**Hand-over after the customer visit: gas piston gauge for calibration laboratories**

The customer runs calibration laboratories near sea level and checks pressure and vacuum gauges on the bench. They want a gas piston gauge: known weights on a freely floating piston set the pressure. We expect to sell 200 a year.

**What it must do**
- Cover -95 to +250 kPa in steps of 5 kPa, within 0.05 % of reading.
- Work on dry air or nitrogen only, with no liquid and no electric supply.
- Hold a set pressure for one minute without being touched.
- Let the operator trim at least 60 cm³ of gas by hand, with under 50 N.
- Keep the gauge under test below 3.5 bar, whatever valve is left open.

**What it connects to**
- Gauges under test have a male M20 x 1.5 stem with a 6 mm spigot, 4 mm long. Their dials must end up facing the operator.
- The laboratory's gas line (4 bar at most) and rough vacuum pump arrive at the rear with male G1/8 ends.

**Where it stands**
- Rooms are held at 18 to 22 °C. Benches can be 1 degree out of level.
- In use, with hoses and loose weights, it may take 550 mm of width, 700 mm of depth and 700 mm of height under a shelf.
- Two people move it, so 40 kg at most with all its weights.
- Technicians clean the measuring parts themselves, with nothing more than a screwdriver.

**Money and making**
Factory cost should stay under €3,000. We are a precision machine shop. No single piece may need more than €8,000 of tooling, and we have two fitters for assembly.

**Design reasoning**

## What the range asks of the piston

Pressure is weight over area, so the area fixes every mass. The lowest step matters most: at 5 kPa the bare piston and whatever is fixed to it are the whole load.

| Area | Bare piston assembly at 5 kPa | Full load at 250 kPa | Verdict |
|---|---|---|---|
| 0.5 cm² | 25.5 g | 12.5 N | half the mass to share between the piston and its stops; sinks 1.4 times as fast |
| **1 cm²** | **51 g** | **25 N** | taken |
| 2 cm² | 102 g | 50 N | 5.1 kg in all to make, trim and lift |

The piston is therefore 11.28 mm in diameter. The set is piston 5, hanger 5, and weights of 85, 50, 50, 20, 20, 10 and 5 kPa, which add up to 250. Piston, hanger and the 85 kPa weight make 95, so full vacuum needs one weight.

## One measuring pair for both signs

| Choice | Taken | Alternative | Why it loses |
|---|---|---|---|
| Pressure and vacuum | one head that turns over | two fixed heads | a second lapped pair, and the pair takes the most precise work in the product |
| Head support | cast yoke | yoke milled from solid | a block of 256 x 207 x 104 mm weighs 14.9 kg, and most becomes chips |
| Piston seal | lapped gap | sliding seal | its friction would add to the weight |

The cost aim settles the first two. With the head down, weights hang below and the atmosphere lifts them. Turned over, they nest on the carrier and gas lifts them.

## A gap that holds for a minute

The radial gap is 0.7 µm over a 36 mm cylinder. Sink speed is πDh³(p₁² - p₂²)/(24µLpA), with p the pressure on the gas side. A 1 µm gap gives 2.2 mm/min at -95 kPa and 0.4 mm/min at +250 kPa; gas slip in so fine a gap raises them to about 3.8 and 0.5. The 4 mm travel then lasts only 1.0 minute in the worse case, with the piston starting at the top. The pair is therefore lapped to 0.7 µm, at the price of longer lapping and more rejects. At 18 °C the gap opens to 0.76 µm: 2.2 x 0.76³ + 1.6 x 0.76², the second term being slip, gives 1.9 mm/min, or 2.1 minutes from the top but only 1.1 from the middle.

The cylinder is tungsten carbide and the piston is hardened 440C. Over 2 °C their different expansion changes the radial gap by about 0.06 µm. Acetal rings at both ends of the cylinder take the spinning piston at its stops, so no metal rubs on the carbide.

## Turning the head and holding it

The trunnions run in bronze bushes. A 6 mm pin in a groove of the tilt knob stops the head at each end of a half turn. A cone-ended screw, 17 mm below the axis, then enters one of two dimples in the housing. Gas enters through one trunnion, and a swivel elbow on its axis lets the hose stay still.

Without a stop, an upturned head unlocked with its weights on would throw up to 2.4 kg of steel at the hands. Two 12.7 mm thick prongs on the bearing blocks therefore form a fork in front of the head. Its 36 mm opening passes the 32 mm carrier but not the smallest weight, at 47 mm. The hanger foot swings past beyond the prongs. Weights spinning on the upturned head stay at least 45 mm above them, and hanging weights are well below.

## Levelling on a poor bench

Three M8 x 1 screws carry the base, 210 mm apart front to rear and 290 mm side to side. Each corner goes 2 mm up or 5.5 mm down, so the smaller range is 7.5/290, or 1.5°. A loose spirit level stands on the housing or on a weight.

## Gas circuit and fine trim

Each rear inlet has its own filter and needle valve. A brass manifold joins them to the monitor gauge, adjuster, vent, test post and head. A relief valve set to 3 bar protects everything downstream, provided that it can pass all that an open inlet lets in. A 0.1 µm filter guards the piston's gap.

The adjuster has a 50 mm bore and 40 mm stroke: 78.5 cm³. At 250 kPa the plunger pushes back with 490 N. With friction of 0.15, the 16 x 2 thread and its collar need 490 x (7.35 x 0.22 + 9 x 0.15) = 1.45 N·m, or 20 N at a ball 72 mm out.

## Getting the dial to face forward

The coupling nut has a left-hand thread below and a right-hand one above. Turning it draws the gauge down 3 mm a turn while the gauge itself does not turn.

## Materials and processes at 200 a year

Tooling stays at a casting pattern and a simple carbide press tool.

| Pieces | Material | Process and what it asks |
|---|---|---|
| Deck | S235, 7.94 mm | laser, drill, powder coat; thick enough to tap for the stand's pads |
| Sides, floor, rear panel | DC01, 1.52 mm | laser; sides folded, holes clear of bends |
| Front panel | 5052, 3.04 mm | laser, powder coat |
| Bezel halves, base, fork prongs | 6061 | mill from plate; rounded inside corners |
| Yoke | A356 | sand cast, then machine; 1.5° draft, 2.5 to 4.5 mm stock |
| Bearing blocks; manifold | 303; brass | mill, ream, tap |
| Valve bodies, bonnets, inlets, coupling nut, lock nuts | brass | turn; seat and bore in one chucking |
| Needles, spokes | 420 | turn |
| Housing, cap, trunnions, union, post, adapter, hub, tilt knob, screws, pads, end cap, hanger | 303 | turn, then mill or drill; thread reliefs |
| Adjuster barrel | 304 | turn, hone |
| Nose; lead nut; plunger and thrust rings | 6061; CuSn12; acetal | turn |
| Cylinder | tungsten carbide | sinter, grind, lap; a plain sleeve |
| Piston | 440C | turn, harden, grind, lap; threads cut first |
| Piston stop, carrier | 6061 | turn, anodise; the carrier is trimmed to mass |
| Weights | 304 | turn, slot, lap to mass; holes or an off-centre hollow balance the slot |

**Bought:** monitor gauge, level, rubber feet, swivel elbow, relief valve, filters, push-in fittings, tube, hose, bushes, plastic knobs, O-rings and fasteners.

## Building it with two fitters

1. Weld the studs to the deck; fit pads, post and sides.
2. Build the front panel with its valves and adjuster, and the rear panel with the manifold. Screw both on, run the tubes, plug the open ports, test for leaks and close the floor.
3. Add the handwheel, post valve, adapter and coupling nut.
4. Build the stand. Slide the head with its bearing blocks onto the yoke until they meet a ledge, then fit the fork's prongs, lock screw, tilt knob and swivel elbow.
5. Join piston, carrier, cap, rings, cylinder and stop, and screw them in as one unit. Add the hanger.
6. Pin the stand in its pads, connect the hose, level and calibrate.

## Verdict on each target

| Target | Verdict |
|---|---|
| -95 to +250 kPa in 5 kPa steps | met by the weight set; the points at -5 and +5 kPa need the hanger unscrewed, and -95 needs a normal barometer and a good pump |
| 0.05 % of reading | to be tested; masses are set for g = 9.807 m/s², so other sites must correct: at sea level g strays from this by up to 0.28 %, and the buyer has still to name the sites |
| Gas only, no electric supply | met |
| Hold for one minute | met by calculation if the piston starts at three-quarter travel or higher: at 18 °C, 2.1 min from the top and 3/1.9 = 1.6 from there; the 1.1 from the middle is too little to count on, as a gap lapped 0.02 µm wider uses it up; to be tested |
| Trim 60 cm³, under 50 N | volume met, 78.5 cm³; 20 N plus seal drag, to be tested |
| Below 3.5 bar | not shown yet: relief set to 3 bar; its flow with a valve wide open is to be worked out and tested, and if it falls short the pressure inlet's 3.5 mm passage must shrink |
| M20 x 1.5 gauge, dial forward; G1/8 at the rear | met, if the coupling nut is started no more than four turns on the adapter before the gauge enters it |
| 18 to 22 °C | met for the gap, by the expansion above; the pair's effective area changes by only 0.003 % over 2 °C |
| Bench 1° out of level | met, 1.5° |
| 550 x 700 x 700 mm | met: 464 wide with the hose, 625 deep with weights stacked behind, 616 high with the head turned over and the stand raised |
| 40 kg | estimated 34 kg; to be weighed |
| Cleaning with a screwdriver | met: the cap unscrews by hand, and the piston's stop is slotted |
| €3,000 factory cost | not costed; the single pair, cast yoke and folded case serve it, but parts and fitters' hours must be added up before release |
| €8,000 tooling a piece | not costed; the yoke's pattern and the cylinder's press tool need quotes first |

**Trade-offs, and hazards still open**
- The 6 mm hanger stem bends at about 55 N sideways (240 MPa x 20.9 mm³ / 90.5 mm). Weights come off before the gauge is carried.
- The front levelling knob clears the hanging main weight by 7.4 mm, but by only 1.8 mm with the stand fully lowered.
- A loaded, upturned head is top-heavy. The operator must vent and unload before releasing the lock, then level again after turning. If the weights are forgotten, the fork stops the head 27° over with the main weight on, and 63° over with the smallest weight alone. Whether every stack stays seated when the head drops on to the fork is to be tested, and a finger can still be pinched there. The fork does not catch weights left on the hanger foot, which slide along the stem if the head is turned up. These hazards stay open: the lock needs a device, not in the model yet, that keeps the head from being freed with weights on.

design.py (build123d, millimetres) builds the pieces and their assembly, and ends with product, the parts list, where each made piece names the folder of its shop programs. Its other words: bodies: what moves as one, the first standing still; joins: how the copies of a body hold; joints: a tree, each at 0 in the pose drawn; after: joints that move first; holds_by: the pair that keeps a setting, or hand, or load; loose: taken away before the rest moves; flexible: thin and springy; stops: copies that meet at the end of a range; couples: gears, screws, belts and cables; order: each copy with the way it comes from, and how far; show: about six seconds of the product at work; comes_out: pulls right out; beside: lies by the product; prop: only held or worked on; in_place: wound, tied or threaded where it sits; yearly: how many are made in a year; spec: the ratings, loads, sizes and flows of such a product. Part 1 of 3:

FILE: design.py
"""Gas piston pressure-vacuum gauge, -95 to +250 kPa, with its head in the vacuum position."""
from collections import namedtuple
from math import copysign, cos, pi, radians, sin, sqrt, tan

from build123d import *


# A thread runs along its own z axis, from the shoulder or mouth (start) to the tip or last turn (end).
Thread = namedtuple("Thread", "d pitch start end")
POINT = tan(radians(20)) / 2  # length of a 140 degree drill point, in diameters
BREAK = 0.5  # edge chamfer
RUN, TIGHT = 0.04, 0.04  # play of a journal in its bush; oversize of the bush in its seat
SLIP = 0.03  # play of a pilot in its bore
SPRING_PIN_D, SPRING_PIN_L = 2, 16
CLEAR = {3: 3.4, 4: 4.5, 5: 5.5, 16: 16.5, 20: 20.5}  # clearance holes
PORT = Thread(9.73, 0.907, 0, -8)  # G1/8
PASSAGE = 3.5  # gas drillings
TUBE_D, TUBE_BORE, TUBE_BEND, TUBE_SEAT = 6, 4, 30, 2
FITTING_ROOM = 22  # hole that a fitting and its socket pass

# Case
CASE_W, CASE_H, FOOT_H = 430, 152, 10
CASE_D = 350
SHEET, PANEL_T, DECK_T, BEND_R = 1.52, 3.04, 7.94, 1.6
BEZEL_W, BEZEL_T, BEZEL_BEVEL, BEZEL_CORNER, BEZEL_INNER_R, BEZEL_ROUND, BEZEL_SEAM = 12, 12.7, 9, 4, 2.5, 1.5, 0.4
MID_Z, DECK_Z = FOOT_H + CASE_H / 2, 163.5
DECK_TOP = DECK_Z + DECK_T
SHELL_W, SHELL_FRONT, SHELL_BACK = CASE_W - 2, BEZEL_T + PANEL_T, CASE_D - 3
SHELL_L, SHELL_Y = SHELL_BACK - SHELL_FRONT, (SHELL_BACK + SHELL_FRONT) / 2
SIDE_H, SIDE_FLANGE = DECK_Z - FOOT_H - SHEET, 26
SIDE_Z = DECK_Z - SIDE_H / 2
FIX_X, FIX_Z = 197, 58  # case screws, from the middle
CORNERS = [(x, z) for x in (-FIX_X, FIX_X) for z in (-FIX_Z, FIX_Z)]
FOOT_Y, STUD_Y = (-150, 0, 150), (-120, 120)
FEET, STUDS = ([(x, y) for x in (-FIX_X, FIX_X) for y in row] for row in (FOOT_Y, STUD_Y))
CLINCH_HOLE, STUD_HOLE = 5.4, 7
BEZEL_SCREWS = [(x, CASE_H / 2 - 6) for x in (-175, 0, 175)]
BEZEL_TAP = Thread(3, 0.5, 0, 5.8)

# Places on the front and rear panels, from their middles
VALVES = [(-165, -26), (-47, -26), (165, -26)]  # pressure, vacuum, vent
KNOB_TURNS = (48, 8, 68, -10)  # the last is the post valve's
DIAL_AT, DIAL_D, DIAL_FLANGE, DIAL_PCD, DIAL_BACK, DIAL_SWEEP, DIAL_ZERO = (-106, 11), 60, 88, 77, -38, 270, 198
ADJUSTER_AT, ADJUSTER_PCD = (60, 11), 63
INLETS = [(x, -46) for x, _ in VALVES[:2]]
MANIFOLD_AT = (0, 34)

# Manifold and inlets
MANIFOLD_L, MANIFOLD_W, MANIFOLD_H, GALLERY_Z, GALLERY_D = 130, 20, 30, 15, 8
MANIFOLD_PORTS = [Plane((x, 0, MANIFOLD_H)) for x in (-44, -22, 22, 44, 0)]  # the last takes the relief valve
MANIFOLD_ENDS = [Plane((s * MANIFOLD_L / 2, 0, GALLERY_Z), z_dir=(s, 0, 0)) for s in (-1, 1)]
MANIFOLD_REAR = Plane((0, 0, 0), z_dir=(0, 0, -1))
MANIFOLD_SCREWS, MANIFOLD_TAP = [(-26, 0), (26, 0)], Thread(4, 0.7, 0, 8)
INLET_AF, INLET_HEAD, INLET_STUD = 27, 8, Thread(20, 1.5, 0, -22)
INLET_PORTS = [Plane.XY.offset(INLET_HEAD), Plane((0, 0, INLET_STUD.end), z_dir=(0, 0, -1))]
FILTER_D, FILTER_BORE, FILTER_T, FILTER_SEAT = 8, 8.1, 3, -6
FITTING_STUD, LINE_FILTER_L = PORT._replace(end=-6), 32

# Needle valves: z points outward from the panel or the post's flat
VALVE_AF, VALVE_END, VALVE_LIFT = 32, -48, 3
VALVE_TAP, BONNET_STUD = Thread(16, 1, 0, -12.5), Thread(16, 1, 0, -11)
VALVE_BORE, VALVE_BORE_END, VALVE_SEAT, SEAT_D, VALVE_OUTLET = 10, -29, -30, 4, -27
LEAD_IN = (11.2, -15, -16)  # for the needle's O-ring: mouth, from, to
VALVE_SIDE = Plane((0, VALVE_AF / 2, VALVE_OUTLET), z_dir=(0, 1, 0))
VALVE_REAR = Plane((0, 0, VALVE_END), z_dir=(0, 0, -1))
BONNET_D, BONNET_NECK, BONNET_TAP = 30, 17, Thread(8, 1, BONNET_STUD.end, 8)
BONNET_GUIDE, BONNET_AF, BONNET_FLAT_L = 6.1, 14, 7  # bore that steadies the stem; spanner flats
NEEDLE_STUD = Thread(8, 1, BONNET_STUD.end - VALVE_LIFT, 2)
NEEDLE_GROOVE, NEEDLE_GROOVE_D, NEEDLE_D, NEEDLE_END = -21.5, 7.6, 6, 48
KNOB_Z, KNOB_PIN_Z, KNOB_HUB = 36, 41, 16

# Test post: z from the deck; adapter and coupling nut from the post's top
POST_AT, POST_D, POST_H, POST_FLAT = (157, 100), 68, 68, -VALVE_OUTLET
POST_VALVE = Plane((0, -POST_FLAT, 47), (1, 0, 0), (0, -1, 0))
POST_PORT, POST_RISER = Plane((0, 10, 0), z_dir=(0, 0, -1)), 5.5
POST_SEAT_END, POST_RISER_END = -38, -49
POST_PCD, POST_TAP = 54, Thread(5, 0.8, 0, 10)
POST_SOCKET, POST_RECESS = Thread(16, 1, POST_H, POST_H - 10.5), (22, 1.5)
ADAPTER_STUD, ADAPTER_TOP = Thread(16, 1, 0, -9), Thread(24, 1.5, 30, 45)  # the top one is left-handed
ADAPTER_FLANGE, ADAPTER_NECK, ADAPTER_UNDERCUT = (39, 6), 21, 18
ADAPTER_AF, ADAPTER_HEX, ADAPTER_FACE, ADAPTER_BORE, ADAPTER_RECESS = 27, 19.5, ADAPTER_TOP.end, 6.5, (14.3, 2)
COUPLING_D, COUPLING_H, COUPLING_Z = 55, 23, 32
COUPLING_LOWER, COUPLING_RELIEF = Thread(24, 1.5, 0, 12), 24.4  # left-handed; the relief lets the nut run down to the hexagon
TEST_PORT = Thread(20, 1.5, COUPLING_H, ADAPTER_FACE - ADAPTER_TOP.start)  # M20 x 1.5 gauge connection
GAUGE_STUD, GAUGE_D, GAUGE_T, GAUGE_Z, SCREEN_D = Thread(20, 1.5, 17, 0), 94, 36, 93.5, 76

# Volume adjuster: z points outward from the panel
ADJUSTER_D, BARREL_BORE, BARREL_END, BARREL_LEAD_IN, STROKE = 75, 50, -132, 1.5, 40
BARREL_TAP = Thread(4, 0.7, 0, -9.5)
NOSE_FLANGE, NOSE_BACK, NOSE_FRONT = 5, -6, 71
SHAFT_D, NOSE_BORE, BUSH_FLANGE = 12, 18, 3
SHAFT_END, SHAFT_FLAT, SHAFT_FLAT_W = 92, 5, 7
LEAD = Thread(16, 2, -14, -74)  # left-handed
LEAD_NUT, NUT_FLANGE, NUT_BODY, NUT_PCD = Thread(16, 2, 6, -14), 6, 24, 35
PLUNGER_Z, PLUNGER_L, PLUNGER_GROOVE = LEAD.start - NUT_FLANGE - STROKE / 2, 64, -57
PLUNGER_BORE, PLUNGER_FLOOR, PLUNGER_TAP = 17, -55, Thread(4, 0.7, 0, -12)
PLUNGER_GROOVE_D = 44.8  # squeezes the sliding O-ring 13 %
KEYWAY_W, KEYWAY_END, KEYWAY_FLOOR = 5.7, -48, 20.5
GUIDE, GUIDE_TAP, GUIDE_SPOT = Plane((0, 35.5, -66), z_dir=(0, 1, 0)), Thread(8, 1.25, 0, -13), 20
BREATHER = Plane((0, ADJUSTER_D / 2, -15), z_dir=(0, 1, 0))  # vents the room behind the plunger
SEAL_GROOVE_D, SEAL_GROOVE_W, END_CAP_T, END_CAP_SPIGOT = 45.2, 4, 8, 8
END_CAP_PORT = Plane((0, 0, -END_CAP_T), z_dir=(0, 0, -1))
HUB_Z, HUB_D, HUB_RIM, HUB_L, HUB_BORE_L = NOSE_FRONT + BUSH_FLANGE + 0.1, 62, 11, 33, 19
HUB_SET, HUB_SET_TAP = Plane((-HUB_D / 2, 0, 6), z_dir=(-1, 0, 0)), Thread(8, 1.25, 0, -28)
SPOKE_LEAN, SPOKE_D, SPOKE_L, WHEEL_TURN = 30, 8, 63, 125
SPOKE_SEATS = [Plane(Rot(Z=a) * Pos(Z=10) * Rot(Y=90 - SPOKE_LEAN) * Pos(Z=18)) for a in (0, 120, 240)]
SPOKE_SOCKET, SPOKE_MOUTH = 8.1, 14  # takes the plain shank
SPOKE_TAP, BALL_TAP = Thread(6, 1, 5, -5.5), Thread(6, 1, 0, 9)
SPOKE_STUDS = [Thread(6, 1, SPOKE_TAP.start, -4), Thread(6, 1, SPOKE_L - 8, SPOKE_L)]

# Stand: x and y from the piston's axis
STAND_AT, BASE_Z, BASE_T, BASE_ROUND = (-48, 200), 198, 12.7, 2
LEVELLERS, BASE_CORNERS = [(0, -100), (145, 110), (-145, 110)], (26, 19, 19)  # the front knob's dome stands outside the main weight's rim
LEVEL_STUD, LEVEL_KNOB_D, LEVEL_RIM, LEVEL_TRAVEL = Thread(8, 1, 40, 8), 36, (50, 57), 2
LEVEL_TIP, LEVEL_WAIST, LEVEL_WAIST_D = 6.5, (1.8, 6.2), 3.5
BASE_TAP = Thread(8, 1, 0, BASE_T)
LOCK_NUT_TAP, LOCK_NUT_RIM = Thread(8, 1, 12, 0), 7
PAD_AF, PAD_H = 16, 9
PAD_CUP, PAD_FLOOR, PAD_STUD, DECK_TAP = LEVEL_TIP + 1, 1.5, Thread(6, 0.75, 0, -7.5), Thread(6, 0.75, DECK_T, 0)
PAD_PIN = Plane((3.3, 0, 6.4), z_dir=(0, 1, 0))  # lies in the tip's waist, so that the stand cannot be knocked over
YOKE_H, YOKE_FRONT, YOKE_BACK, YOKE_WEB, YOKE_STOCK, DRAFT = 205, 30, 90, 8, 3.5, 1.5
ARM_X, ARM_FRONT, ARM_W, ARM_H = 47, -14, 24, 17  # width and height at the root
YOKE_SCREWS, YOKE_TAP = [(x, y) for x in (-107.5, 107.5) for y in (52, 82)], Thread(5, 0.8, 0, 20)
BASE_SINK, LEDGE_H = (9.5, 5.5), 2  # the bearing blocks butt on a ledge, which sets the trunnions over the lock screw
BLOCK_W, BLOCK_H, BLOCK_BACK, BLOCK_BEVEL, BLOCK_SCREWS, BLOCK_SINK = 18, 22, 86, 8, (14, 58, 79), (9.5, 16.5)
ARM_TAP = Thread(5, 0.8, YOKE_H, YOKE_H - ARM_H)
# Two prongs on the bearing blocks form a fork that stops a loaded, upturned head from swinging down
PRONG_GAP, PRONG_RAIL, PRONG_TIP, PRONG_ROUND = 36, 48, (-110, -72), 4  # the rail runs outside the housing's flange
PRONG_BACK, PRONG_SCREWS, PRONG_TAP = 52, (28, 46), Thread(5, 0.8, BLOCK_H, BLOCK_H - 13)
AXIS_H, JOURNAL_D, BUSH_D, BUSH_L = 10, 10, 14, 10
LOCK_R = 17  # lock screw and stop pin, under the trunnions' axis
LOCK_Z = YOKE_H + AXIS_H - LOCK_R
LOCK_AXIS, PIN_AXIS = (Plane((0, 0, LOCK_Z), z_dir=(s, 0, 0)) for s in (1, -1))
LOCK_TAP, PIN_D = Thread(8, 1, ARM_X + 10, ARM_X - 10), 6
KEEPERS = [Plane((x, ARM_FRONT, LOCK_Z), z_dir=(0, -1, 0)) for x in (-ARM_X, ARM_X)]
KEEPER_TAP = Thread(4, 0.7, 0, ARM_FRONT)
LOCK_STUD, LOCK_KNOB, LOCK_KNOB_D, LOCK_NECK_D = Thread(8, 1, 57, 32), (64, 76), 30, 6
LOCK_WAIST, LOCK_WAIST_D, LOCK_TRAVEL = (42, 49.8), 5.6, 3  # the cone is tight before the waist's end meets the keeper

# Measuring head: z from the trunnions' axis; trunnions along their own z from the piston's axis
HOUSING_D, HOUSING_TOP, FLANGE_D, FLANGE_TOP = 62, 54, 92, -29
HOUSING_STUD, CHAMBER_D, CHAMBER_TOP = Thread(32, 1.5, -32.5, -48), 19, 4
CYLINDER_D, CYLINDER_PLAY, CYLINDER_TOP, CYLINDER_L, CYLINDER_LEAD_IN = 26, 0.04, -17, 36, 1.5
THRUST_D, THRUST_BORE, THRUST_T = 25.7, 13, 2  # a ring at each end of the cylinder takes the spinning piston at its stops
HOUSING_SEAT = CYLINDER_TOP + THRUST_T
CYLINDER_SEAL, CYLINDER_GROOVE = -27, (29.1, 2.6)
CAP_TAP, CAP_LIP, CAP_END, CAP_MOUTH = Thread(32, 1.5, -33.5, -51), CYLINDER_TOP - CYLINDER_L - THRUST_T, -61, 23
CAP_RECESS = CAP_LIP + 1.5  # centres the outer thrust ring
CAP_D, CAP_BAND, FLUTES, FLUTE_D, FLUTE_PCD = 44, -40, 12, 7, 48
SPOT_X, SPOT_D, TRUNNION_RECESS, DIMPLE_X = 27, 18, (14, 1.15), 28  # the bored spot face centres the trunnion's collar
HOUSING_SIDES = [Plane((0, 0, 0), (0, 0, 1), (s, 0, 0)) for s in (-1, 1)]
TRUNNION_TAP, TRUNNION_STUD = Thread(10, 1, SPOT_X, 14), Thread(10, 1, SPOT_X, 15.5)
COLLAR_D, COLLAR_AF, COLLAR_END = SPOT_D - SLIP, 16, ARM_X - BUSH_L - 0.1
TILT_X, TILT_D, TILT_T, TILT_GROOVE = 59, 48, 9, (6.6, 5.5)
TILT_TRACK = (0.8, 178.4)  # start and sweep of the groove, short of a half turn by the pin's play
TILT_SET_ANGLE = -28  # clear of the groove
TILT_SET = Plane(Rot(Z=TILT_SET_ANGLE) * Pos(TILT_D / 2, 0, TILT_T / 2) * Rot(Y=90))
TILT_SET_TAP = Thread(4, 0.7, -8, -20.5)
TILT_SEAT, TILT_SEAT_D = (TILT_X + 2, TILT_X + TILT_T - 2), 9  # the set screw bites anywhere round it, to time the stops
GAS_STUD = Thread(JOURNAL_D - RUN, 1, 69, 82.5)  # M10 x 1, its crest turned with the journal
UNION_X, UNION_AF, UNION_TAP, UNION_SOCKET = 74, 14, Thread(8, 1, 25, 17.5), Thread(10, 1, 0, 10)
UNION_FLOOR, GAS_NOSE_D = 12, 8.5  # the trunnion's nose is tightened on to this floor
ELBOW_Z, ELBOW_ANGLE = 12, 45
ELBOW_OUT = Plane(Pos(Z=ELBOW_Z) * Rot(Y=-ELBOW_ANGLE) * Pos(Z=1))

# Piston and weights: on 1 cm2 each kPa takes 10.2 g. Each mass is drawn as trimmed on the balance
AREA, GAP, TRAVEL, GRAVITY = 100, 0.0007, 4, 9.807  # mm2, radial mm, mm, m/s2
STEEL, HARD_STEEL, ALUMINIUM = 0.0079, 0.0077, 0.0027  # g/mm3
BUOYANCY = 1.2 / 8000  # density of air over that of the master weights
PISTON_KPA, HANGER_KPA, MAIN_KPA = 5, 5, 85  # piston with stop and carrier; stem with foot; main weight
PISTON_D, CYLINDER_BORE = 2 * sqrt(AREA / pi) - GAP, 2 * sqrt(AREA / pi) + GAP  # lapped as a matched pair
LAPPED_BREAK = 0.3  # chamfers of the pair
PISTON_L, PISTON_HOLLOW, PISTON_TAP = CYLINDER_L + 2 * THRUST_T + TRAVEL, -41, Thread(8, 1, 0, -11.5)
STOP_HEAD, STOP_SLOT, STOP_STUD = (17, 3), (1.6, 1.2), Thread(8, 1, 0, -10)
CARRIER_L, CARRIER_CUP, CARRIER_BORE = 28, (19, 16), 8
NECK_D, NECK_SHOULDER, NECK_END = 9.5, -PISTON_L - CARRIER_CUP[1], 2.5 - PISTON_L - CARRIER_L
STEM_D, STEM_L, STEM_PILOT = 6, 106.5, 10
NECK_TAP = Thread(5, 0.8, NECK_END + STEM_PILOT, NECK_END + STEM_PILOT + 8.5)
STEM_STUDS = [Thread(5, 0.8, 0, 7), Thread(5, 0.8, -STEM_L, -STEM_L - 7)]
HANGER_FOOT_D, HANGER_BOSS, HANGER_HUB, HANGER_FOOT_TAP = 38, (23, -4.5), 9, Thread(5, 0.8, -6, -13)
WEIGHT_D, WEIGHT_RIM = 168, -13.4
WEIGHT_BORE, WEIGHT_OFFSET, WEIGHT_LIFT, SLOT_W = 158, 0.43, 20, 6.2
NEST_D, NEST_DEPTH, NEST_PLAY, SPIGOT_H = 20, 2.2, 0.1, 2  # each weight nests in the foot, the carrier or the weight below
SPARE_D, SPARES = {5: 47, 10: 65, 20: 90, 50: 140}, (50, 50, 20, 20, 10, 5)  # the rest of the set, by kPa
BALANCE_D, BALANCE_ANGLE = {5: 8.5, 10: 10.5, 20: 13, 50: 16}, 30  # two holes that balance the slot
SPARES_AT = (120, 430)  # stacked upside down behind the case
# The loose level is stood on the housing or on a weight to plumb the piston; it lies behind the case
BUBBLE_AT, BUBBLE_CASE, BUBBLE_VIAL, BUBBLE_FLOOR = (10, 400), (30, 12), (22, 11), 2


# ---- Features, used inside a BuildPart

def core(thread):
    return round(thread.d - thread.pitch, 1)


def past(thread, pitches):
    """The z that lies so many pitches beyond a thread's end."""
    return thread.end + pitches * copysign(thread.pitch, thread.end - thread.start)


def at(place, z=0):
    """The point at z on a place's axis."""
    return tuple((place * Pos(Z=z)).position)


def circle_of(pcd, count, first):
    return [(pcd / 2 * cos(radians(a)), pcd / 2 * sin(radians(a))) for a in range(first, first + 360, 360 // count)]


def turned(z, *steps, on=Plane.XY, mode=Mode.ADD):
    """Revolves, from z on, cylinders (diameter, to z) and cones (diameter, diameter, to z)."""
    points = [(0, z)]
    for *d, to in steps:
        points += [(d[0] / 2, z), (d[-1] / 2, to)]
        z = to
    with BuildSketch(Plane(on.origin, on.x_dir, -on.y_dir)) as section:
        Polygon(*dict.fromkeys(points + [(0, z)]), align=None)
    revolve(section.sketch, Axis(on.origin, on.z_dir), mode=mode)


def bored(z, *steps, on=Plane.XY):
    turned(z, *steps, on=on, mode=Mode.SUBTRACT)


def drilled(d, start, end, on=Plane.XY):
    bored(start, (d, end), (d, 0, end + copysign(POINT * d, end - start)), on=on)


def tapped(thread, on=Plane.XY, blind=True):
    bored(thread.start, (thread.d, thread.end), on=on)
    if blind:
        drilled(core(thread), thread.start, past(thread, 1.6), on)


def stud(thread):
    """A male thread with a relief of two pitches at its shoulder and a chamfered tip."""
    root, relief = thread.d - 1.5 * thread.pitch, thread.start + past(thread, 2) - thread.end
    turned(thread.start, (root, relief), (thread.d, past(thread, -0.75)), (thread.d, root, thread.end))


def hexagon(across_flats, bottom, top, both=True):
    """Its corners are chamfered at both ends, or on top only."""
    small, large, bevel = 0.96 * across_flats, 1.16 * across_flats, 0.06 * across_flats
    with BuildPart() as prism:
        with BuildSketch(Plane.XY.offset(bottom)):
            RegularPolygon(across_flats / 2, 6, major_radius=False)
        extrude(amount=top - bottom)
        turned(bottom, (small if both else large, large, bottom + bevel), (large, top - bevel), (large, small, top), mode=Mode.INTERSECT)
    add(prism.part)


def rims(piece, *places):
    """The round edges about the z axis at each (diameter, z)."""
    return [e for e in piece.edges().filter_by(GeomType.CIRCLE)
            if any(abs(2 * e.radius - d) < 0.001 and (e.arc_center - (0, 0, z)).length < 0.001 for d, z in places)]


def holes(d, places):
    """Round holes in a sketch."""
    with Locations(*places):
        Circle(d / 2, mode=Mode.SUBTRACT)


def valve_cavity(on, seat_end):
    tapped(VALVE_TAP, on)
    mouth, start, end = LEAD_IN
    bored(VALVE_TAP.end, (mouth, start), (mouth, VALVE_BORE, end), (VALVE_BORE, VALVE_BORE_END), (VALVE_BORE - 0.2, VALVE_SEAT), on=on)
    drilled(SEAT_D, VALVE_SEAT, seat_end, on)


def stem_socket(mouth, thread):
    """A close bore for the stem's plain end, which takes the bending, with the thread beyond it."""
    bored(mouth, (STEM_D, thread.start))
    tapped(thread)


def nested(top):
    """A weight's spigot below, its recess above, and the slot that passes the stem."""
    d = NEST_D - NEST_PLAY
    turned(-SPIGOT_H, (d - 2 * BREAK, d, BREAK - SPIGOT_H), (d, 0))
    bored(top, (NEST_D, top - NEST_DEPTH))
    with BuildSketch() as slot:
        SlotCenterPoint((0, WEIGHT_D / 2), (0, 0), SLOT_W)
    extrude(slot.sketch, WEIGHT_D, both=True, mode=Mode.SUBTRACT)


def grams(kpa):
    """The mass whose weight in air sets that pressure."""
    return kpa * AREA / GRAVITY / (1 - BUOYANCY)


def trimmed(shape, volume):
    """The shape with the one size that is trimmed on the balance worked out to give that volume."""
    small, large = shape(3).volume, shape(4).volume
    return shape(3 + (volume - small) / (large - small))


DIAL_SCREWS, NOSE_SCREWS = circle_of(DIAL_PCD, 3, 90), circle_of(ADJUSTER_PCD, 3, 30)
NUT_SCREWS, POST_SCREWS = circle_of(NUT_PCD, 3, 30), circle_of(POST_PCD, 3, 90)


# ---- Case

def make_deck():
    with BuildPart() as deck:
        with BuildSketch():
            RectangleRounded(CASE_W - 2, CASE_D, 2, align=(Align.CENTER, Align.MIN))
            with Locations(POST_AT):
                holes(CLEAR[5], POST_SCREWS)
                holes(FITTING_ROOM, [(0, POST_PORT.origin.Y)])
        extrude(amount=DECK_T)
        for place in LEVELLERS:
            tapped(DECK_TAP, Plane(Vector(STAND_AT) + place), blind=False)
    return deck.part


def make_side_panel():
    """A pan with four flanges; x runs along the case and y up."""
    corner = 2 * (BEND_R + SHEET)
    with BuildPart() as side:
        for plane, span, length in ((Plane.XZ, SHELL_L, SIDE_H), (Plane.YZ, SIDE_H, SHELL_L)):
            with BuildSketch(plane):
                with Locations((0, 2 * SIDE_FLANGE)):
                    RectangleRounded(span, 4 * SIDE_FLANGE, BEND_R + SHEET)
                    RectangleRounded(span - 2 * SHEET, 4 * SIDE_FLANGE - 2 * SHEET, BEND_R, mode=Mode.SUBTRACT)
                Rectangle(span, 2 * SIDE_FLANGE, mode=Mode.INTERSECT)
            extrude(amount=(length - corner) / 2, both=True)
        inset = SHELL_W / 2 - FIX_X
        with BuildSketch(Plane.YZ):
            with Locations([(MID_Z - SIDE_Z + z, inset) for z in (-FIX_Z, FIX_Z)]):
                Circle(CLINCH_HOLE / 2)
        extrude(amount=SHELL_L, both=True, mode=Mode.SUBTRACT)
        for d, row, way in ((CLINCH_HOLE, FOOT_Y, 1), (STUD_HOLE, STUD_Y, -1)):
            with BuildSketch(Plane.XZ):
                with Locations([(y, inset) for y in row]):
                    Circle(d / 2)
            extrude(amount=way * SIDE_H, mode=Mode.SUBTRACT)
    return side.part


def make_floor():
    with BuildPart() as floor:
        with BuildSketch():
            RectangleRounded(SHELL_W, SHELL_L - 1, 2)
            holes(CLEAR[4], FEET)
        extrude(amount=SHEET)
    return floor.part


def make_rear_panel():
    with BuildPart() as panel:
        with BuildSketch():
            RectangleRounded(SHELL_W, CASE_H, 3)
            holes(CLEAR[4], CORNERS)
            holes(CLEAR[INLET_STUD.d], INLETS)
            with Locations(MANIFOLD_AT):
                holes(CLEAR[4], MANIFOLD_SCREWS)
                holes(FITTING_ROOM, [(0, 0)])
        extrude(amount=-SHEET)
    return panel.part


def make_front_panel():
    with BuildPart() as panel:
        with BuildSketch():
            RectangleRounded(CASE_W - 8, CASE_H - 2, 3)
            holes(CLEAR[4], CORNERS)
            holes(CLEAR[3], [(x, s * y) for x, y in BEZEL_SCREWS for s in (1, -1)])
            holes(CLEAR[16], VALVES)
            holes(DIAL_D + 1, [DIAL_AT])
            holes(BARREL_BORE + 0.5, [ADJUSTER_AT])
            with Locations(DIAL_AT):
                holes(CLINCH_HOLE, DIAL_SCREWS)
            with Locations(ADJUSTER_AT):
                holes(CLEAR[4], NOSE_SCREWS)
        extrude(amount=-PANEL_T)
    return panel.part


def make_bezel_half():
    width, height = CASE_W - 2 * BEZEL_W, CASE_H - 2 * BEZEL_W
    with BuildPart() as bezel:
        with BuildSketch():
            RectangleRounded(CASE_W, CASE_H, BEZEL_CORNER)
        extrude(amount=BEZEL_T)
        fillet(bezel.edges().group_by(Axis.Z)[-1], BEZEL_ROUND)
        with BuildSketch():
            RectangleRounded(width, height, BEZEL_INNER_R)
        extrude(amount=BEZEL_T, mode=Mode.SUBTRACT)
        with BuildSketch(Plane.XY.offset(BEZEL_T)):
            Rectangle(width + 2 * BEZEL_BEVEL, height + 2 * BEZEL_BEVEL)
        extrude(amount=-BEZEL_T, taper=45, mode=Mode.SUBTRACT)
        split(bisect_by=Plane.ZX.offset(BEZEL_SEAM / 2))
        for place in BEZEL_SCREWS:
            tapped(BEZEL_TAP, Plane(place))
    return bezel.part


# ---- Gas circuit

def make_manifold():
    with BuildPart() as manifold:
        with BuildSketch():
            Rectangle(MANIFOLD_L, MANIFOLD_W)
        extrude(amount=MANIFOLD_H)
        bored(0, (GALLERY_D, -MANIFOLD_L), on=MANIFOLD_ENDS[0])
        for port in MANIFOLD_ENDS:
            tapped(PORT, port)
        for port in MANIFOLD_PORTS + [MANIFOLD_REAR]:
            tapped(PORT, port)
            drilled(core(PORT), 0, -GALLERY_Z, port)
        for place in MANIFOLD_SCREWS:
            tapped(MANIFOLD_TAP, Plane(place))
    return manifold.part


def make_inlet():
    with BuildPart() as inlet:
        hexagon(INLET_AF, 0, INLET_HEAD)
        stud(INLET_STUD)
        for port in INLET_PORTS:
            tapped(PORT, port)
        bored(INLET_HEAD, (FILTER_BORE, FILTER_SEAT), (PASSAGE, INLET_STUD.end))
    return inlet.part


def make_valve_body():
    with BuildPart() as body:
        hexagon(VALVE_AF, VALVE_END, -PANEL_T)
        valve_cavity(Plane.XY, VALVE_END)
        tapped(PORT, VALVE_REAR)
        tapped(PORT, VALVE_SIDE)
        drilled(PASSAGE, 0, -VALVE_AF / 2, VALVE_SIDE)
    return body.part


def make_panel_bonnet():
    flange, top = 4, 28
    with BuildPart() as bonnet:
        turned(0, (BONNET_D, flange), (BONNET_NECK, top))
        fillet(rims(bonnet, (BONNET_D, flange), (BONNET_NECK, flange), (BONNET_NECK, top)), 2)
        with Locations([(0, s * (BONNET_AF + BONNET_NECK) / 2, top) for s in (-1, 1)]):
            Box(BONNET_NECK, BONNET_NECK, 2 * BONNET_FLAT_L, mode=Mode.SUBTRACT)
        stud(BONNET_STUD)
        bored(top, (BONNET_GUIDE, BONNET_STUD.end))
        tapped(BONNET_TAP)
    return bonnet.part


def make_post_bonnet():
    flange, top = 7, 24
    with BuildPart() as bonnet:
        hexagon(BONNET_D, 0, flange)
        turned(flange, (BONNET_NECK, top))
        fillet(rims(bonnet, (BONNET_NECK, top)), 2)
        stud(BONNET_STUD)
        bored(top, (BONNET_GUIDE, BONNET_STUD.end))
        tapped(BONNET_TAP)
    return bonnet.part


def make_needle():
    collar = VALVE_BORE - 0.2
    with BuildPart() as needle:
        turned(VALVE_SEAT - 1.5, (SEAT_D - 1, SEAT_D + 2, VALVE_SEAT + 3), (SEAT_D + 2, NEEDLE_GROOVE - 3), (collar, NEEDLE_GROOVE - 1),
               (NEEDLE_GROOVE_D, NEEDLE_GROOVE + 1), (collar, NEEDLE_STUD.start), (NEEDLE_D - RUN, NEEDLE_END))
        chamfer(rims(needle, (NEEDLE_D - RUN, NEEDLE_END)), BREAK)
        stud(NEEDLE_STUD)
        with Locations((0, 0, KNOB_PIN_Z)):
            Cylinder(SPRING_PIN_D / 2, KNOB_HUB, rotation=(90, 0, 0), mode=Mode.SUBTRACT)
    return needle.part


def make_post():
    with BuildPart() as post:
        turned(0, (POST_D, POST_H))
        chamfer(rims(post, (POST_D, 0), (POST_D, POST_H)), 1)
        split(bisect_by=POST_VALVE, keep=Keep.BOTTOM)
        valve_cavity(POST_VALVE, POST_SEAT_END)
        tapped(POST_SOCKET)
        bored(POST_H, (POST_RECESS[0], POST_H - POST_RECESS[1]), (PASSAGE, POST_VALVE.origin.Z))
        tapped(PORT, POST_PORT)
        drilled(POST_RISER, 0, POST_RISER_END, POST_PORT)
        for place in POST_SCREWS:
            tapped(POST_TAP, Plane(place))
    return post.part


def make_adapter():
    with BuildPart() as adapter:
        turned(0, ADAPTER_FLANGE, (ADAPTER_NECK, ADAPTER_HEX - 3), (ADAPTER_UNDERCUT, ADAPTER_HEX))
        chamfer(rims(adapter, ADAPTER_FLANGE), BREAK)
        hexagon(ADAPTER_AF, ADAPTER_HEX, ADAPTER_TOP.start, both=False)
        stud(ADAPTER_STUD)
        stud(ADAPTER_TOP)
        bored(ADAPTER_FACE, (ADAPTER_RECESS[0], ADAPTER_FACE - ADAPTER_RECESS[1]), (ADAPTER_BORE, ADAPTER_STUD.end))
    return adapter.part


def make_coupling_nut():
    """Its rim is diamond knurled on the lathe; like the other knurls it is drawn smooth"""
    with BuildPart() as nut:
        turned(0, (COUPLING_D, COUPLING_H))
        chamfer(rims(nut, (COUPLING_D, 0), (COUPLING_D, COUPLING_H)), 2.5)
        bored(0, (COUPLING_LOWER.d, COUPLING_LOWER.end), (COUPLING_RELIEF, TEST_PORT.end), (TEST_PORT.d, COUPLING_H))
    return nut.part


# ---- Volume adjuster

def make_nose():
    spigot, boss = (BARREL_BORE - 0.06, 0), (52, NOSE_FRONT)
    with BuildPart() as nose:
        turned(NOSE_BACK, spigot, (ADJUSTER_D, NOSE_FLANGE), boss)
        bored(NOSE_BACK, (NOSE_BORE, NOSE_FRONT))
        chamfer(rims(nose, (spigot[0], NOSE_BACK), (ADJUSTER_D, NOSE_FLANGE), boss), BREAK)
        with Locations(NOSE_SCREWS):
            Hole(CLEAR[4] / 2)
    return nose.part


def make_barrel():
    with BuildPart() as barrel:
        turned(BARREL_END, (ADJUSTER_D, -PANEL_T))
        chamfer(rims(barrel, (ADJUSTER_D, BARREL_END), (ADJUSTER_D, -PANEL_T)), BREAK)
        bored(BARREL_END, (BARREL_BORE + BARREL_LEAD_IN, BARREL_BORE, BARREL_END + BARREL_LEAD_IN), (BARREL_BORE, -PANEL_T))
        for x, y in NOSE_SCREWS:
            tapped(BARREL_TAP, Plane((x, y, -PANEL_T)))
            tapped(BARREL_TAP, Plane((x, y, BARREL_END), z_dir=(0, 0, -1)))
        bored(0, (GUIDE_SPOT, ADJUSTER_D), on=GUIDE)
        tapped(GUIDE_TAP, GUIDE, blind=False)
        bored(0, (PASSAGE, -ADJUSTER_D / 2), on=BREATHER)
    return barrel.part


def make_end_cap():
    spigot, land = BARREL_BORE - 0.1, (END_CAP_SPIGOT - SEAL_GROOVE_W) / 2
    with BuildPart() as cap:
        turned(-END_CAP_T, (ADJUSTER_D, 0), (spigot, land), (SEAL_GROOVE_D, land + SEAL_GROOVE_W), (spigot, END_CAP_SPIGOT))
        chamfer(rims(cap, (ADJUSTER_D, -END_CAP_T), (spigot, END_CAP_SPIGOT)), BREAK)
        tapped(PORT, END_CAP_PORT)
        Hole(PASSAGE / 2)
        with Locations(NOSE_SCREWS):
            Hole(CLEAR[4] / 2)
    return cap.part


def make_lead_screw():
    with BuildPart() as screw:
        turned(LEAD.start, (24, NOSE_BACK - BUSH_FLANGE), (SHAFT_D - RUN, SHAFT_END))
        chamfer(rims(screw, (SHAFT_D - RUN, SHAFT_END)), BREAK)
        stud(LEAD)
        with Locations((-SHAFT_FLAT, 0, HUB_Z + HUB_SET.origin.Z)):
            Box(SHAFT_D, SHAFT_D, SHAFT_FLAT_W, align=(Align.MAX, Align.CENTER, Align.CENTER), mode=Mode.SUBTRACT)
    return screw.part


def make_lead_nut():
    body, flange = (NUT_BODY - 0.2, 0), (45, NUT_FLANGE)
    with BuildPart() as nut:
        turned(LEAD_NUT.end, body, flange)
        chamfer(rims(nut, (body[0], LEAD_NUT.end), flange), BREAK)
        tapped(LEAD_NUT, blind=False)
        with Locations(NUT_SCREWS):
            Hole(CLEAR[4] / 2)
    return nut.part


def make_plunger():
    d = BARREL_BORE - 0.2
    with BuildPart() as plunger:
        turned(0, (d, PLUNGER_GROOVE + SEAL_GROOVE_W / 2), (PLUNGER_GROOVE_D, PLUNGER_GROOVE - SEAL_GROOVE_W / 2), (d, -PLUNGER_L))
        chamfer(rims(plunger, (d, 0), (d, -PLUNGER_L)), BREAK)
        bored(0, (NUT_BODY, LEAD_NUT.end - 1))
        drilled(PLUNGER_BORE, 0, PLUNGER_FLOOR)
        for place in NUT_SCREWS:
            tapped(PLUNGER_TAP, Plane(place))
        with BuildSketch(Plane.ZX.offset(KEYWAY_FLOOR)):
            SlotCenterToCenter(-2 * KEYWAY_END, KEYWAY_W)
        extrude(amount=d, mode=Mode.SUBTRACT)
    return plunger.part


def make_hub():
    front = 48
    with BuildPart() as hub:
        turned(0, (HUB_D, HUB_RIM), (HUB_D, front, HUB_L))
        chamfer(rims(hub, (HUB_D, 0), (front, HUB_L)), BREAK)
        drilled(SHAFT_D - 0.2, 0, HUB_BORE_L + 1)
        bored(0, (SHAFT_D, HUB_BORE_L))
        tapped(HUB_SET_TAP, HUB_SET, blind=False)
        for seat in SPOKE_SEATS:
            bored(SPOKE_MOUTH, (SPOKE_SOCKET, SPOKE_TAP.start), on=seat)
            tapped(SPOKE_TAP, seat)
    return hub.part


def make_spoke():
    with BuildPart() as spoke:
        turned(SPOKE_STUDS[0].start, (SPOKE_D, SPOKE_STUDS[1].start))
        for thread in SPOKE_STUDS:
            stud(thread)
    return spoke.part


# ---- Stand

def make_pad():
    with BuildPart() as pad:
        hexagon(PAD_AF, 0, PAD_H)
        stud(PAD_STUD)
        bored(PAD_H, (PAD_CUP, PAD_FLOOR))
        bored(PAD_AF, (SPRING_PIN_D, -PAD_AF), on=PAD_PIN)
    return pad.part


def make_levelling_screw():
    under, over = LEVEL_RIM
    with BuildPart() as screw:
        turned(0, (3, LEVEL_TIP, BREAK), (LEVEL_TIP, LEVEL_WAIST[0]), (LEVEL_WAIST_D, LEVEL_WAIST[1]), (LEVEL_TIP, LEVEL_STUD.start),
               (15, under), (LEVEL_KNOB_D, over))
        chamfer(rims(screw, (LEVEL_KNOB_D, under), (LEVEL_KNOB_D, over)), BREAK)
        stud(LEVEL_STUD)
        with BuildSketch(Plane.XZ):
            with BuildLine():
                dome = RadiusArc((0, over + 5), (15, over), 25)
                Polyline(dome @ 1, (0, over), dome @ 0)
            make_face()
        revolve()
    return screw.part


def make_lock_nut():
    with BuildPart() as nut:
        turned(0, (LEVEL_KNOB_D, LOCK_NUT_RIM), (16, LOCK_NUT_TAP.start))
        chamfer(rims(nut, (LEVEL_KNOB_D, 0), (LEVEL_KNOB_D, LOCK_NUT_RIM)), BREAK)
        tapped(LOCK_NUT_TAP, blind=False)
    return nut.part


def make_base():
    with BuildPart() as base:
        with BuildSketch():
            tangents = []
            for k in range(3):
                a, b, ra, rb = Vector(LEVELLERS[k - 1]), Vector(LEVELLERS[k]), BASE_CORNERS[k - 1], BASE_CORNERS[k]
                along, lean = (b - a).normalized(), (ra - rb) / (b - a).length
                out = along * lean + along.rotate(Axis.Z, -90) * sqrt(1 - lean**2)
                tangents += [a + out * ra, b + out * rb]
                with Locations(b):
                    Circle(rb)
            Polygon(*tangents, align=None)
            holes(CLEAR[5], YOKE_SCREWS)
        extrude(amount=BASE_T)
        fillet(base.faces().sort_by(Axis.Z)[-1].outer_wire().edges(), BASE_ROUND)
        for place in LEVELLERS:
            tapped(BASE_TAP, Plane(place), blind=False)
        for place in YOKE_SCREWS:
            bored(0, BASE_SINK, on=Plane(place))
    return base.part


def yoke_casting():
    """As cast, with stock on top and bottom; it is parted at its back face."""
    back, bottom, top, depth = Plane.XZ.offset(-YOKE_BACK), -YOKE_STOCK, YOKE_H + YOKE_STOCK + 1, YOKE_BACK - YOKE_FRONT
    gap, hanging = ARM_X - ARM_W / 2, (Align.CENTER, Align.MAX)
    with BuildPart() as yoke:
        with BuildSketch(back):
            with Locations((0, top)):
                Rectangle(227, top - bottom, align=hanging)
        extrude(amount=depth, taper=DRAFT)
        with BuildSketch(back):  # buttresses
            Polygon((-128, bottom), (128, bottom), (117, top), (-117, top), align=None)
        extrude(amount=YOKE_WEB, taper=DRAFT)
        with BuildSketch(back.offset(depth)):  # room for the weights
            with Locations((0, YOKE_H - 7)):
                RectangleRounded(206, YOKE_H + 20, 7, align=hanging)
        extrude(amount=YOKE_WEB - depth, taper=DRAFT, mode=Mode.SUBTRACT)
        roots = yoke.edges().filter_by_position(Axis.Y, YOKE_BACK - YOKE_WEB - 0.01, YOKE_BACK - YOKE_WEB + 0.01)
        fillet([e for e in roots if abs(e.center().X) < 115 and 0 < e.center().Z < YOKE_H], 3)
        for width, reach in ((39, depth), (ARM_W, YOKE_BACK - ARM_FRONT)):  # pads, then arms
            with BuildSketch(back):
                with Locations((-gap - width / 2, top), (gap + width / 2, top)):
                    Rectangle(width, top - YOKE_H + ARM_H, align=hanging)
            extrude(amount=reach, taper=DRAFT)
        fillet([e for e in yoke.edges() if e.length > 40 and abs(abs(e.center().X) - 73) < 2 and abs(e.center().Z - YOKE_H + 8) < 2], 2.5)
        chamfer(yoke.edges().group_by(Axis.Y)[0].group_by(Axis.Z)[0], 3)  # clears the housing's flange as it swings
        with BuildSketch(back) as window:
            Polygon((-71, 15), (71, 15), (82, YOKE_H - ARM_H), (-82, YOKE_H - ARM_H), align=None)
            fillet(window.vertices(), 7)
        extrude(amount=YOKE_WEB, taper=-DRAFT, mode=Mode.SUBTRACT)
        with BuildSketch(back):  # the head swings through here
            with Locations((0, YOKE_H)):
                Rectangle(2 * gap, 3 * ARM_H)
        extrude(amount=depth, taper=-DRAFT, mode=Mode.SUBTRACT)
    return yoke.part


def make_yoke():
    with BuildPart() as yoke:
        add(yoke_casting())
        split(bisect_by=Plane.XY)
        split(bisect_by=Plane.XY.offset(YOKE_H + LEDGE_H), keep=Keep.BOTTOM)
        with Locations((0, BLOCK_BACK, YOKE_H)):
            Box(CASE_W, CASE_D, LEDGE_H, align=(Align.CENTER, Align.MAX, Align.MIN), mode=Mode.SUBTRACT)
        for place in YOKE_SCREWS:
            tapped(YOKE_TAP, Plane(place))
        for keeper in KEEPERS:
            tapped(KEEPER_TAP, keeper, blind=False)
            for y in BLOCK_SCREWS:
                tapped(ARM_TAP, Plane((keeper.origin.X, y)), blind=False)
        tapped(LOCK_TAP, LOCK_AXIS, blind=False)
        bored(LOCK_TAP.start, (PIN_D, LOCK_TAP.end), on=PIN_AXIS)
    return yoke.part


def make_bearing_block():
    with BuildPart() as block:
        with BuildSketch(Plane.YZ):
            Polygon((ARM_FRONT, 0), (BLOCK_BACK, 0), (BLOCK_BACK, BLOCK_H), (ARM_FRONT + BLOCK_BEVEL, BLOCK_H),
                    (ARM_FRONT, BLOCK_H - BLOCK_BEVEL), align=None)
            holes(BUSH_D, [(0, AXIS_H)])
        extrude(amount=BLOCK_W / 2, both=True)
        for y in BLOCK_SCREWS:
            bored(BLOCK_H, BLOCK_SINK, (CLEAR[5], 0), on=Plane((0, y)))
        for y in PRONG_SCREWS:
            tapped(PRONG_TAP, Plane((0, y)))
    return block.part


def make_fork_prong():
    """The right one; turned over, it serves on the left."""
    inner, outer, step, (front, back) = ARM_X - BLOCK_W / 2, ARM_X + BLOCK_W / 2, ARM_FRONT + BLOCK_BEVEL, PRONG_TIP
    with BuildPart() as prong:
        with BuildSketch() as outline:
            Polygon((PRONG_GAP / 2, front), (outer, front), (outer, PRONG_BACK), (inner, PRONG_BACK), (inner, step),
                    (PRONG_RAIL, step), (PRONG_RAIL, back), (PRONG_GAP / 2, back), align=None)
            fillet(outline.vertices(), PRONG_ROUND)
            holes(CLEAR[5], [(ARM_X, y) for y in PRONG_SCREWS])
        extrude(amount=BASE_T)
    return prong.part


def make_lock_screw():
    d, (near, far) = LOCK_STUD.d, LOCK_KNOB
    with BuildPart() as screw:
        turned(DIMPLE_X + 1, (2, d, LOCK_STUD.end), (d, LOCK_WAIST[0]), (LOCK_WAIST_D, LOCK_WAIST[1]), (d, LOCK_STUD.start),
               (LOCK_NECK_D, near), (LOCK_KNOB_D, far))
        chamfer(rims(screw, (LOCK_KNOB_D, near), (LOCK_KNOB_D, far)), BREAK)
    return screw.part


# ---- Measuring head

def make_housing():
    groove_d, groove_w = CYLINDER_GROOVE
    with BuildPart() as housing:
        turned(HOUSING_STUD.start, (FLANGE_D, FLANGE_TOP), (HOUSING_D, HOUSING_TOP))
        stud(HOUSING_STUD)
        bored(HOUSING_STUD.end, (CYLINDER_D, HOUSING_SEAT))
        bored(CYLINDER_SEAL - groove_w / 2, (groove_d, CYLINDER_SEAL + groove_w / 2))
        drilled(CHAMBER_D, HOUSING_SEAT, CHAMBER_TOP)
        chamfer(rims(housing, (HOUSING_D, HOUSING_TOP), (FLANGE_D, FLANGE_TOP), (FLANGE_D, HOUSING_STUD.start),
                     (CYLINDER_D, HOUSING_STUD.end)), BREAK)
        for side in HOUSING_SIDES:
            bored(HOUSING_D / 2, (SPOT_D, SPOT_X), on=side)
            tapped(TRUNNION_TAP, side)
        left, right = HOUSING_SIDES
        bored(SPOT_X, (TRUNNION_RECESS[0], SPOT_X - TRUNNION_RECESS[1]), (PASSAGE, 0), on=left)
        for z in (-LOCK_R, LOCK_R):  # dimples for the lock screw, in the vacuum and the pressure position
            bored(DIMPLE_X, (0, 8, DIMPLE_X + 4), on=right.shift_origin((0, 0, z)))
    return housing.part


def make_cap():
    band = 40
    with BuildPart() as cap:
        turned(CAP_END, (CAP_D, CAP_BAND), (band, CAP_TAP.start))
        chamfer(rims(cap, (CAP_D, CAP_END), (CAP_D, CAP_BAND), (band, CAP_TAP.start)), 1)
        bored(CAP_TAP.start, (CAP_TAP.d, CAP_TAP.end), (core(CAP_TAP), CAP_RECESS), (CYLINDER_D, CAP_LIP), (CAP_MOUTH, CAP_END))
        with PolarLocations(FLUTE_PCD / 2, FLUTES, 180 / FLUTES):
            Hole(FLUTE_D / 2, -CAP_END)
    return cap.part


def make_cylinder():
    outside = CYLINDER_D - CYLINDER_PLAY
    with BuildPart() as cylinder:
        turned(0, (outside - CYLINDER_LEAD_IN, outside, -CYLINDER_LEAD_IN), (outside, -CYLINDER_L))
        Hole(CYLINDER_BORE / 2)
        chamfer(rims(cylinder, (CYLINDER_BORE, 0), (CYLINDER_BORE, -CYLINDER_L)), LAPPED_BREAK)
    return cylinder.part


def make_thrust_ring():
    with BuildPart() as ring:
        turned(0, (THRUST_D, THRUST_T))
        Hole(THRUST_BORE / 2)
    return ring.part


def make_piston():
    with BuildPart() as piston:
        turned(0, (PISTON_D, -PISTON_L), (NECK_D, NECK_SHOULDER), (CARRIER_BORE - SLIP, NECK_END))
        chamfer(rims(piston, (PISTON_D, 0), (PISTON_D, -PISTON_L), (CARRIER_BORE - SLIP, NECK_END)), LAPPED_BREAK)
        fillet(rims(piston, (NECK_D, -PISTON_L)), BREAK)
        stem_socket(NECK_END, NECK_TAP)
        drilled(core(PISTON_TAP), 0, PISTON_HOLLOW)
        tapped(PISTON_TAP, blind=False)
    return piston.part


def make_piston_stop():
    (d, top), (width, depth) = STOP_HEAD, STOP_SLOT
    with BuildPart() as stop:
        turned(0, STOP_HEAD)
        chamfer(rims(stop, STOP_HEAD, (d, 0)), LAPPED_BREAK)
        stud(STOP_STUD)
        Hole(PASSAGE / 2)  # vents the hollow piston
        with Locations((0, 0, top)):
            Box(width, 2 * d, 2 * depth, mode=Mode.SUBTRACT)
    return stop.part


def carrier_with(recess):
    flange_d, flange_top = 32, 6 - CARRIER_L
    with BuildPart() as carrier:
        turned(0, (22, flange_top), (flange_d, -CARRIER_L))
        chamfer(rims(carrier, (flange_d, flange_top), (flange_d, -CARRIER_L)), BREAK)
        bored(0, (CARRIER_CUP[0], -CARRIER_CUP[1]), (CARRIER_BORE, recess - CARRIER_L), (NEST_D, -CARRIER_L))
    return carrier.part


def make_carrier():
    return trimmed(carrier_with, (grams(PISTON_KPA) - HARD_STEEL * make_piston().volume) / ALUMINIUM - make_piston_stop().volume)


def make_hanger_stem():
    with BuildPart() as stem:
        turned(0, (STEM_D - SLIP, -STEM_L))
        for thread in STEM_STUDS:
            stud(thread)
    return stem.part


def foot_with(thickness):
    with BuildPart() as foot:
        turned(0, (HANGER_FOOT_D, -thickness), HANGER_BOSS, (HANGER_HUB, HANGER_FOOT_TAP.end))
        chamfer(rims(foot, (HANGER_FOOT_D, 0), (HANGER_FOOT_D, -thickness), (HANGER_HUB, HANGER_FOOT_TAP.end)), BREAK)
        bored(0, (NEST_D, -NEST_DEPTH))
        stem_socket(0, HANGER_FOOT_TAP)
    return foot.part


def make_hanger_foot():
    return trimmed(foot_with, grams(HANGER_KPA) / STEEL - make_hanger_stem().volume)


def dish_with(web):
    with BuildPart() as weight:
        turned(WEIGHT_RIM, (WEIGHT_D, web))
        chamfer(weight.edges().filter_by(GeomType.CIRCLE), BREAK)
        bored(WEIGHT_RIM, (WEIGHT_BORE, 0), on=Plane((0, -WEIGHT_OFFSET)))  # off centre, to balance the slot
        nested(web)
    return weight.part


def make_main_weight():
    return trimmed(dish_with, grams(MAIN_KPA) / STEEL)


def balance_holes(kpa):
    y = round(SLOT_W * (SPARE_D[kpa] / BALANCE_D[kpa]) ** 2 / (4 * pi), 1)
    return [(s * y * tan(radians(BALANCE_ANGLE)), -y) for s in (-1, 1)]


def disc_with(thickness, kpa):
    with BuildPart() as weight:
        turned(0, (SPARE_D[kpa], thickness))
        chamfer(weight.edges().filter_by(GeomType.CIRCLE), BREAK)
        nested(thickness)
        with Locations(balance_holes(kpa)):
            Hole(BALANCE_D[kpa] / 2)
    return weight.part


def make_spare_weight(kpa):
    return trimmed(lambda thickness: disc_with(thickness, kpa), grams(kpa) / STEEL)


def trunnion(end):
    turned(SPOT_X, (COLLAR_D, COLLAR_END), (JOURNAL_D - RUN, end - BREAK), (JOURNAL_D - RUN, JOURNAL_D - 2 * BREAK, end))
    Box(COLLAR_D + 2, COLLAR_AF, 2 * end, mode=Mode.INTERSECT)  # spanner flats
    stud(TRUNNION_STUD)


def make_plain_trunnion():
    with BuildPart() as shaft:
        trunnion(ARM_X + BUSH_L)
    return shaft.part


def make_gas_trunnion():
    with BuildPart() as shaft:
        trunnion(GAS_STUD.start)
        stud(GAS_STUD)
        turned(GAS_STUD.end, (GAS_NOSE_D - RUN, UNION_X + UNION_FLOOR))
        Hole(TUBE_BORE / 2, UNION_X + UNION_FLOOR)
        add(make_round(TILT_SEAT_D, TILT_SEAT[0], (COLLAR_D, TILT_SEAT[1])), mode=Mode.SUBTRACT)
    return shaft.part


def make_tilt_knob():
    """Knurled. The stop pin runs in the half-round groove."""
    width, depth = TILT_GROOVE
    with BuildPart() as knob:
        turned(0, (TILT_D, TILT_T))
        chamfer(knob.edges().filter_by(GeomType.CIRCLE), BREAK)
        Hole(JOURNAL_D / 2)
        with BuildSketch():
            with BuildLine(mode=Mode.PRIVATE):
                track = CenterArc((0, 0), LOCK_R, *TILT_TRACK)
            SlotArc(track, width)
        extrude(amount=depth, dir=(0, 0, 1), mode=Mode.SUBTRACT)
        drilled(CLEAR[4], 0, TILT_SET_TAP.start, TILT_SET)
        tapped(TILT_SET_TAP, TILT_SET, blind=False)
    return knob.part


def make_union():
    with BuildPart() as union:
        hexagon(UNION_AF, 0, UNION_TAP.start)
        tapped(UNION_SOCKET, blind=False)
        bored(0, (core(UNION_SOCKET), UNION_FLOOR), (TUBE_BORE, UNION_TAP.start))
        tapped(UNION_TAP)
    return union.part


# ---- Bought parts

def make_pan_screw(d, length):
    head_d, head_h = {3: (5.6, 2.4), 4: (8, 3.1)}[d]
    with BuildPart() as screw:
        turned(-length, (d, 0), (head_d, head_h))
        fillet(rims(screw, (head_d, head_h)), 0.6 * head_h)
        with BuildSketch(Plane.XY.offset(head_h)):
            Rectangle(d, d / 4)
            Rectangle(d / 4, d)
        extrude(amount=-d / 2, mode=Mode.SUBTRACT)
    return screw.part


def key_socket(across_flats, z):
    with BuildSketch(Plane.XY.offset(z)) as socket:
        RegularPolygon(across_flats / 2, 6, major_radius=False)
    extrude(socket.sketch, -0.7 * across_flats, mode=Mode.SUBTRACT)


def make_cap_screw(d, length):
    with BuildPart() as screw:
        turned(-length, (d, 0), (1.5 * d + 1, d))
        key_socket(d - 1, d)
    return screw.part


def make_set_screw(d, length, dog=0):
    with BuildPart() as screw:
        turned(0, (d, dog - length))
        if dog:
            turned(0, (5.5, -length))
        key_socket(d / 2, 0)
    return screw.part


def make_nut(d, across_flats, height):
    with BuildPart() as nut:
        hexagon(across_flats, 0, height)
        Hole(d / 2)
    return nut.part


def make_round(bore, z, *steps):
    """Pins, washers, bushes and other plain round parts."""
    with BuildPart() as part:
        turned(z, *steps)
        if bore:
            bored(z, (bore, steps[-1][-1]))
    return part.part

def make_spring_pin():
    wall, taper, slot = 0.4, 0.45, 0.24
    with BuildPart() as pin:
        with Locations((0, 0, -SPRING_PIN_L / 2)):
            Cylinder(SPRING_PIN_D / 2, SPRING_PIN_L)
            chamfer(pin.edges().filter_by(GeomType.CIRCLE), taper, wall / 2)
            Cylinder(SPRING_PIN_D / 2 - wall, SPRING_PIN_L, mode=Mode.SUBTRACT)
        with Locations((0, -SPRING_PIN_D / 2, -SPRING_PIN_L / 2)):
            Box(slot, SPRING_PIN_D, SPRING_PIN_L, mode=Mode.SUBTRACT)
    return pin.part


def make_o_ring(bore, cord):
    with BuildPart() as ring:
        Torus((bore + cord) / 2, cord / 2)
    return ring.part


def make_rubber_foot():  # its moulded-in steel washer is left out
    with BuildPart() as foot:
        turned(0, (20, 17, -FOOT_H))
        bored(0, (4.3, -2.8), (9, -FOOT_H))
    return foot.part


def make_fitting():
    with BuildPart() as fitting:
        turned(FITTING_STUD.end, (PORT.d, 0), (11.8, 16.5), (10, 19))
        hexagon(13, 0, 5)
        bored(FITTING_STUD.end, (4.5, TUBE_SEAT), (TUBE_D, 19))
    return fitting.part


def make_line_filter():  # its membrane is left out
    with BuildPart() as can:
        turned(FITTING_STUD.end, (PORT.d, 0), (18, LINE_FILTER_L))
        hexagon(19, LINE_FILTER_L - 10, LINE_FILTER_L)
        tapped(PORT, Plane.XY.offset(LINE_FILTER_L))
        bored(FITTING_STUD.end, (TUBE_BORE, LINE_FILTER_L))
    return can.part
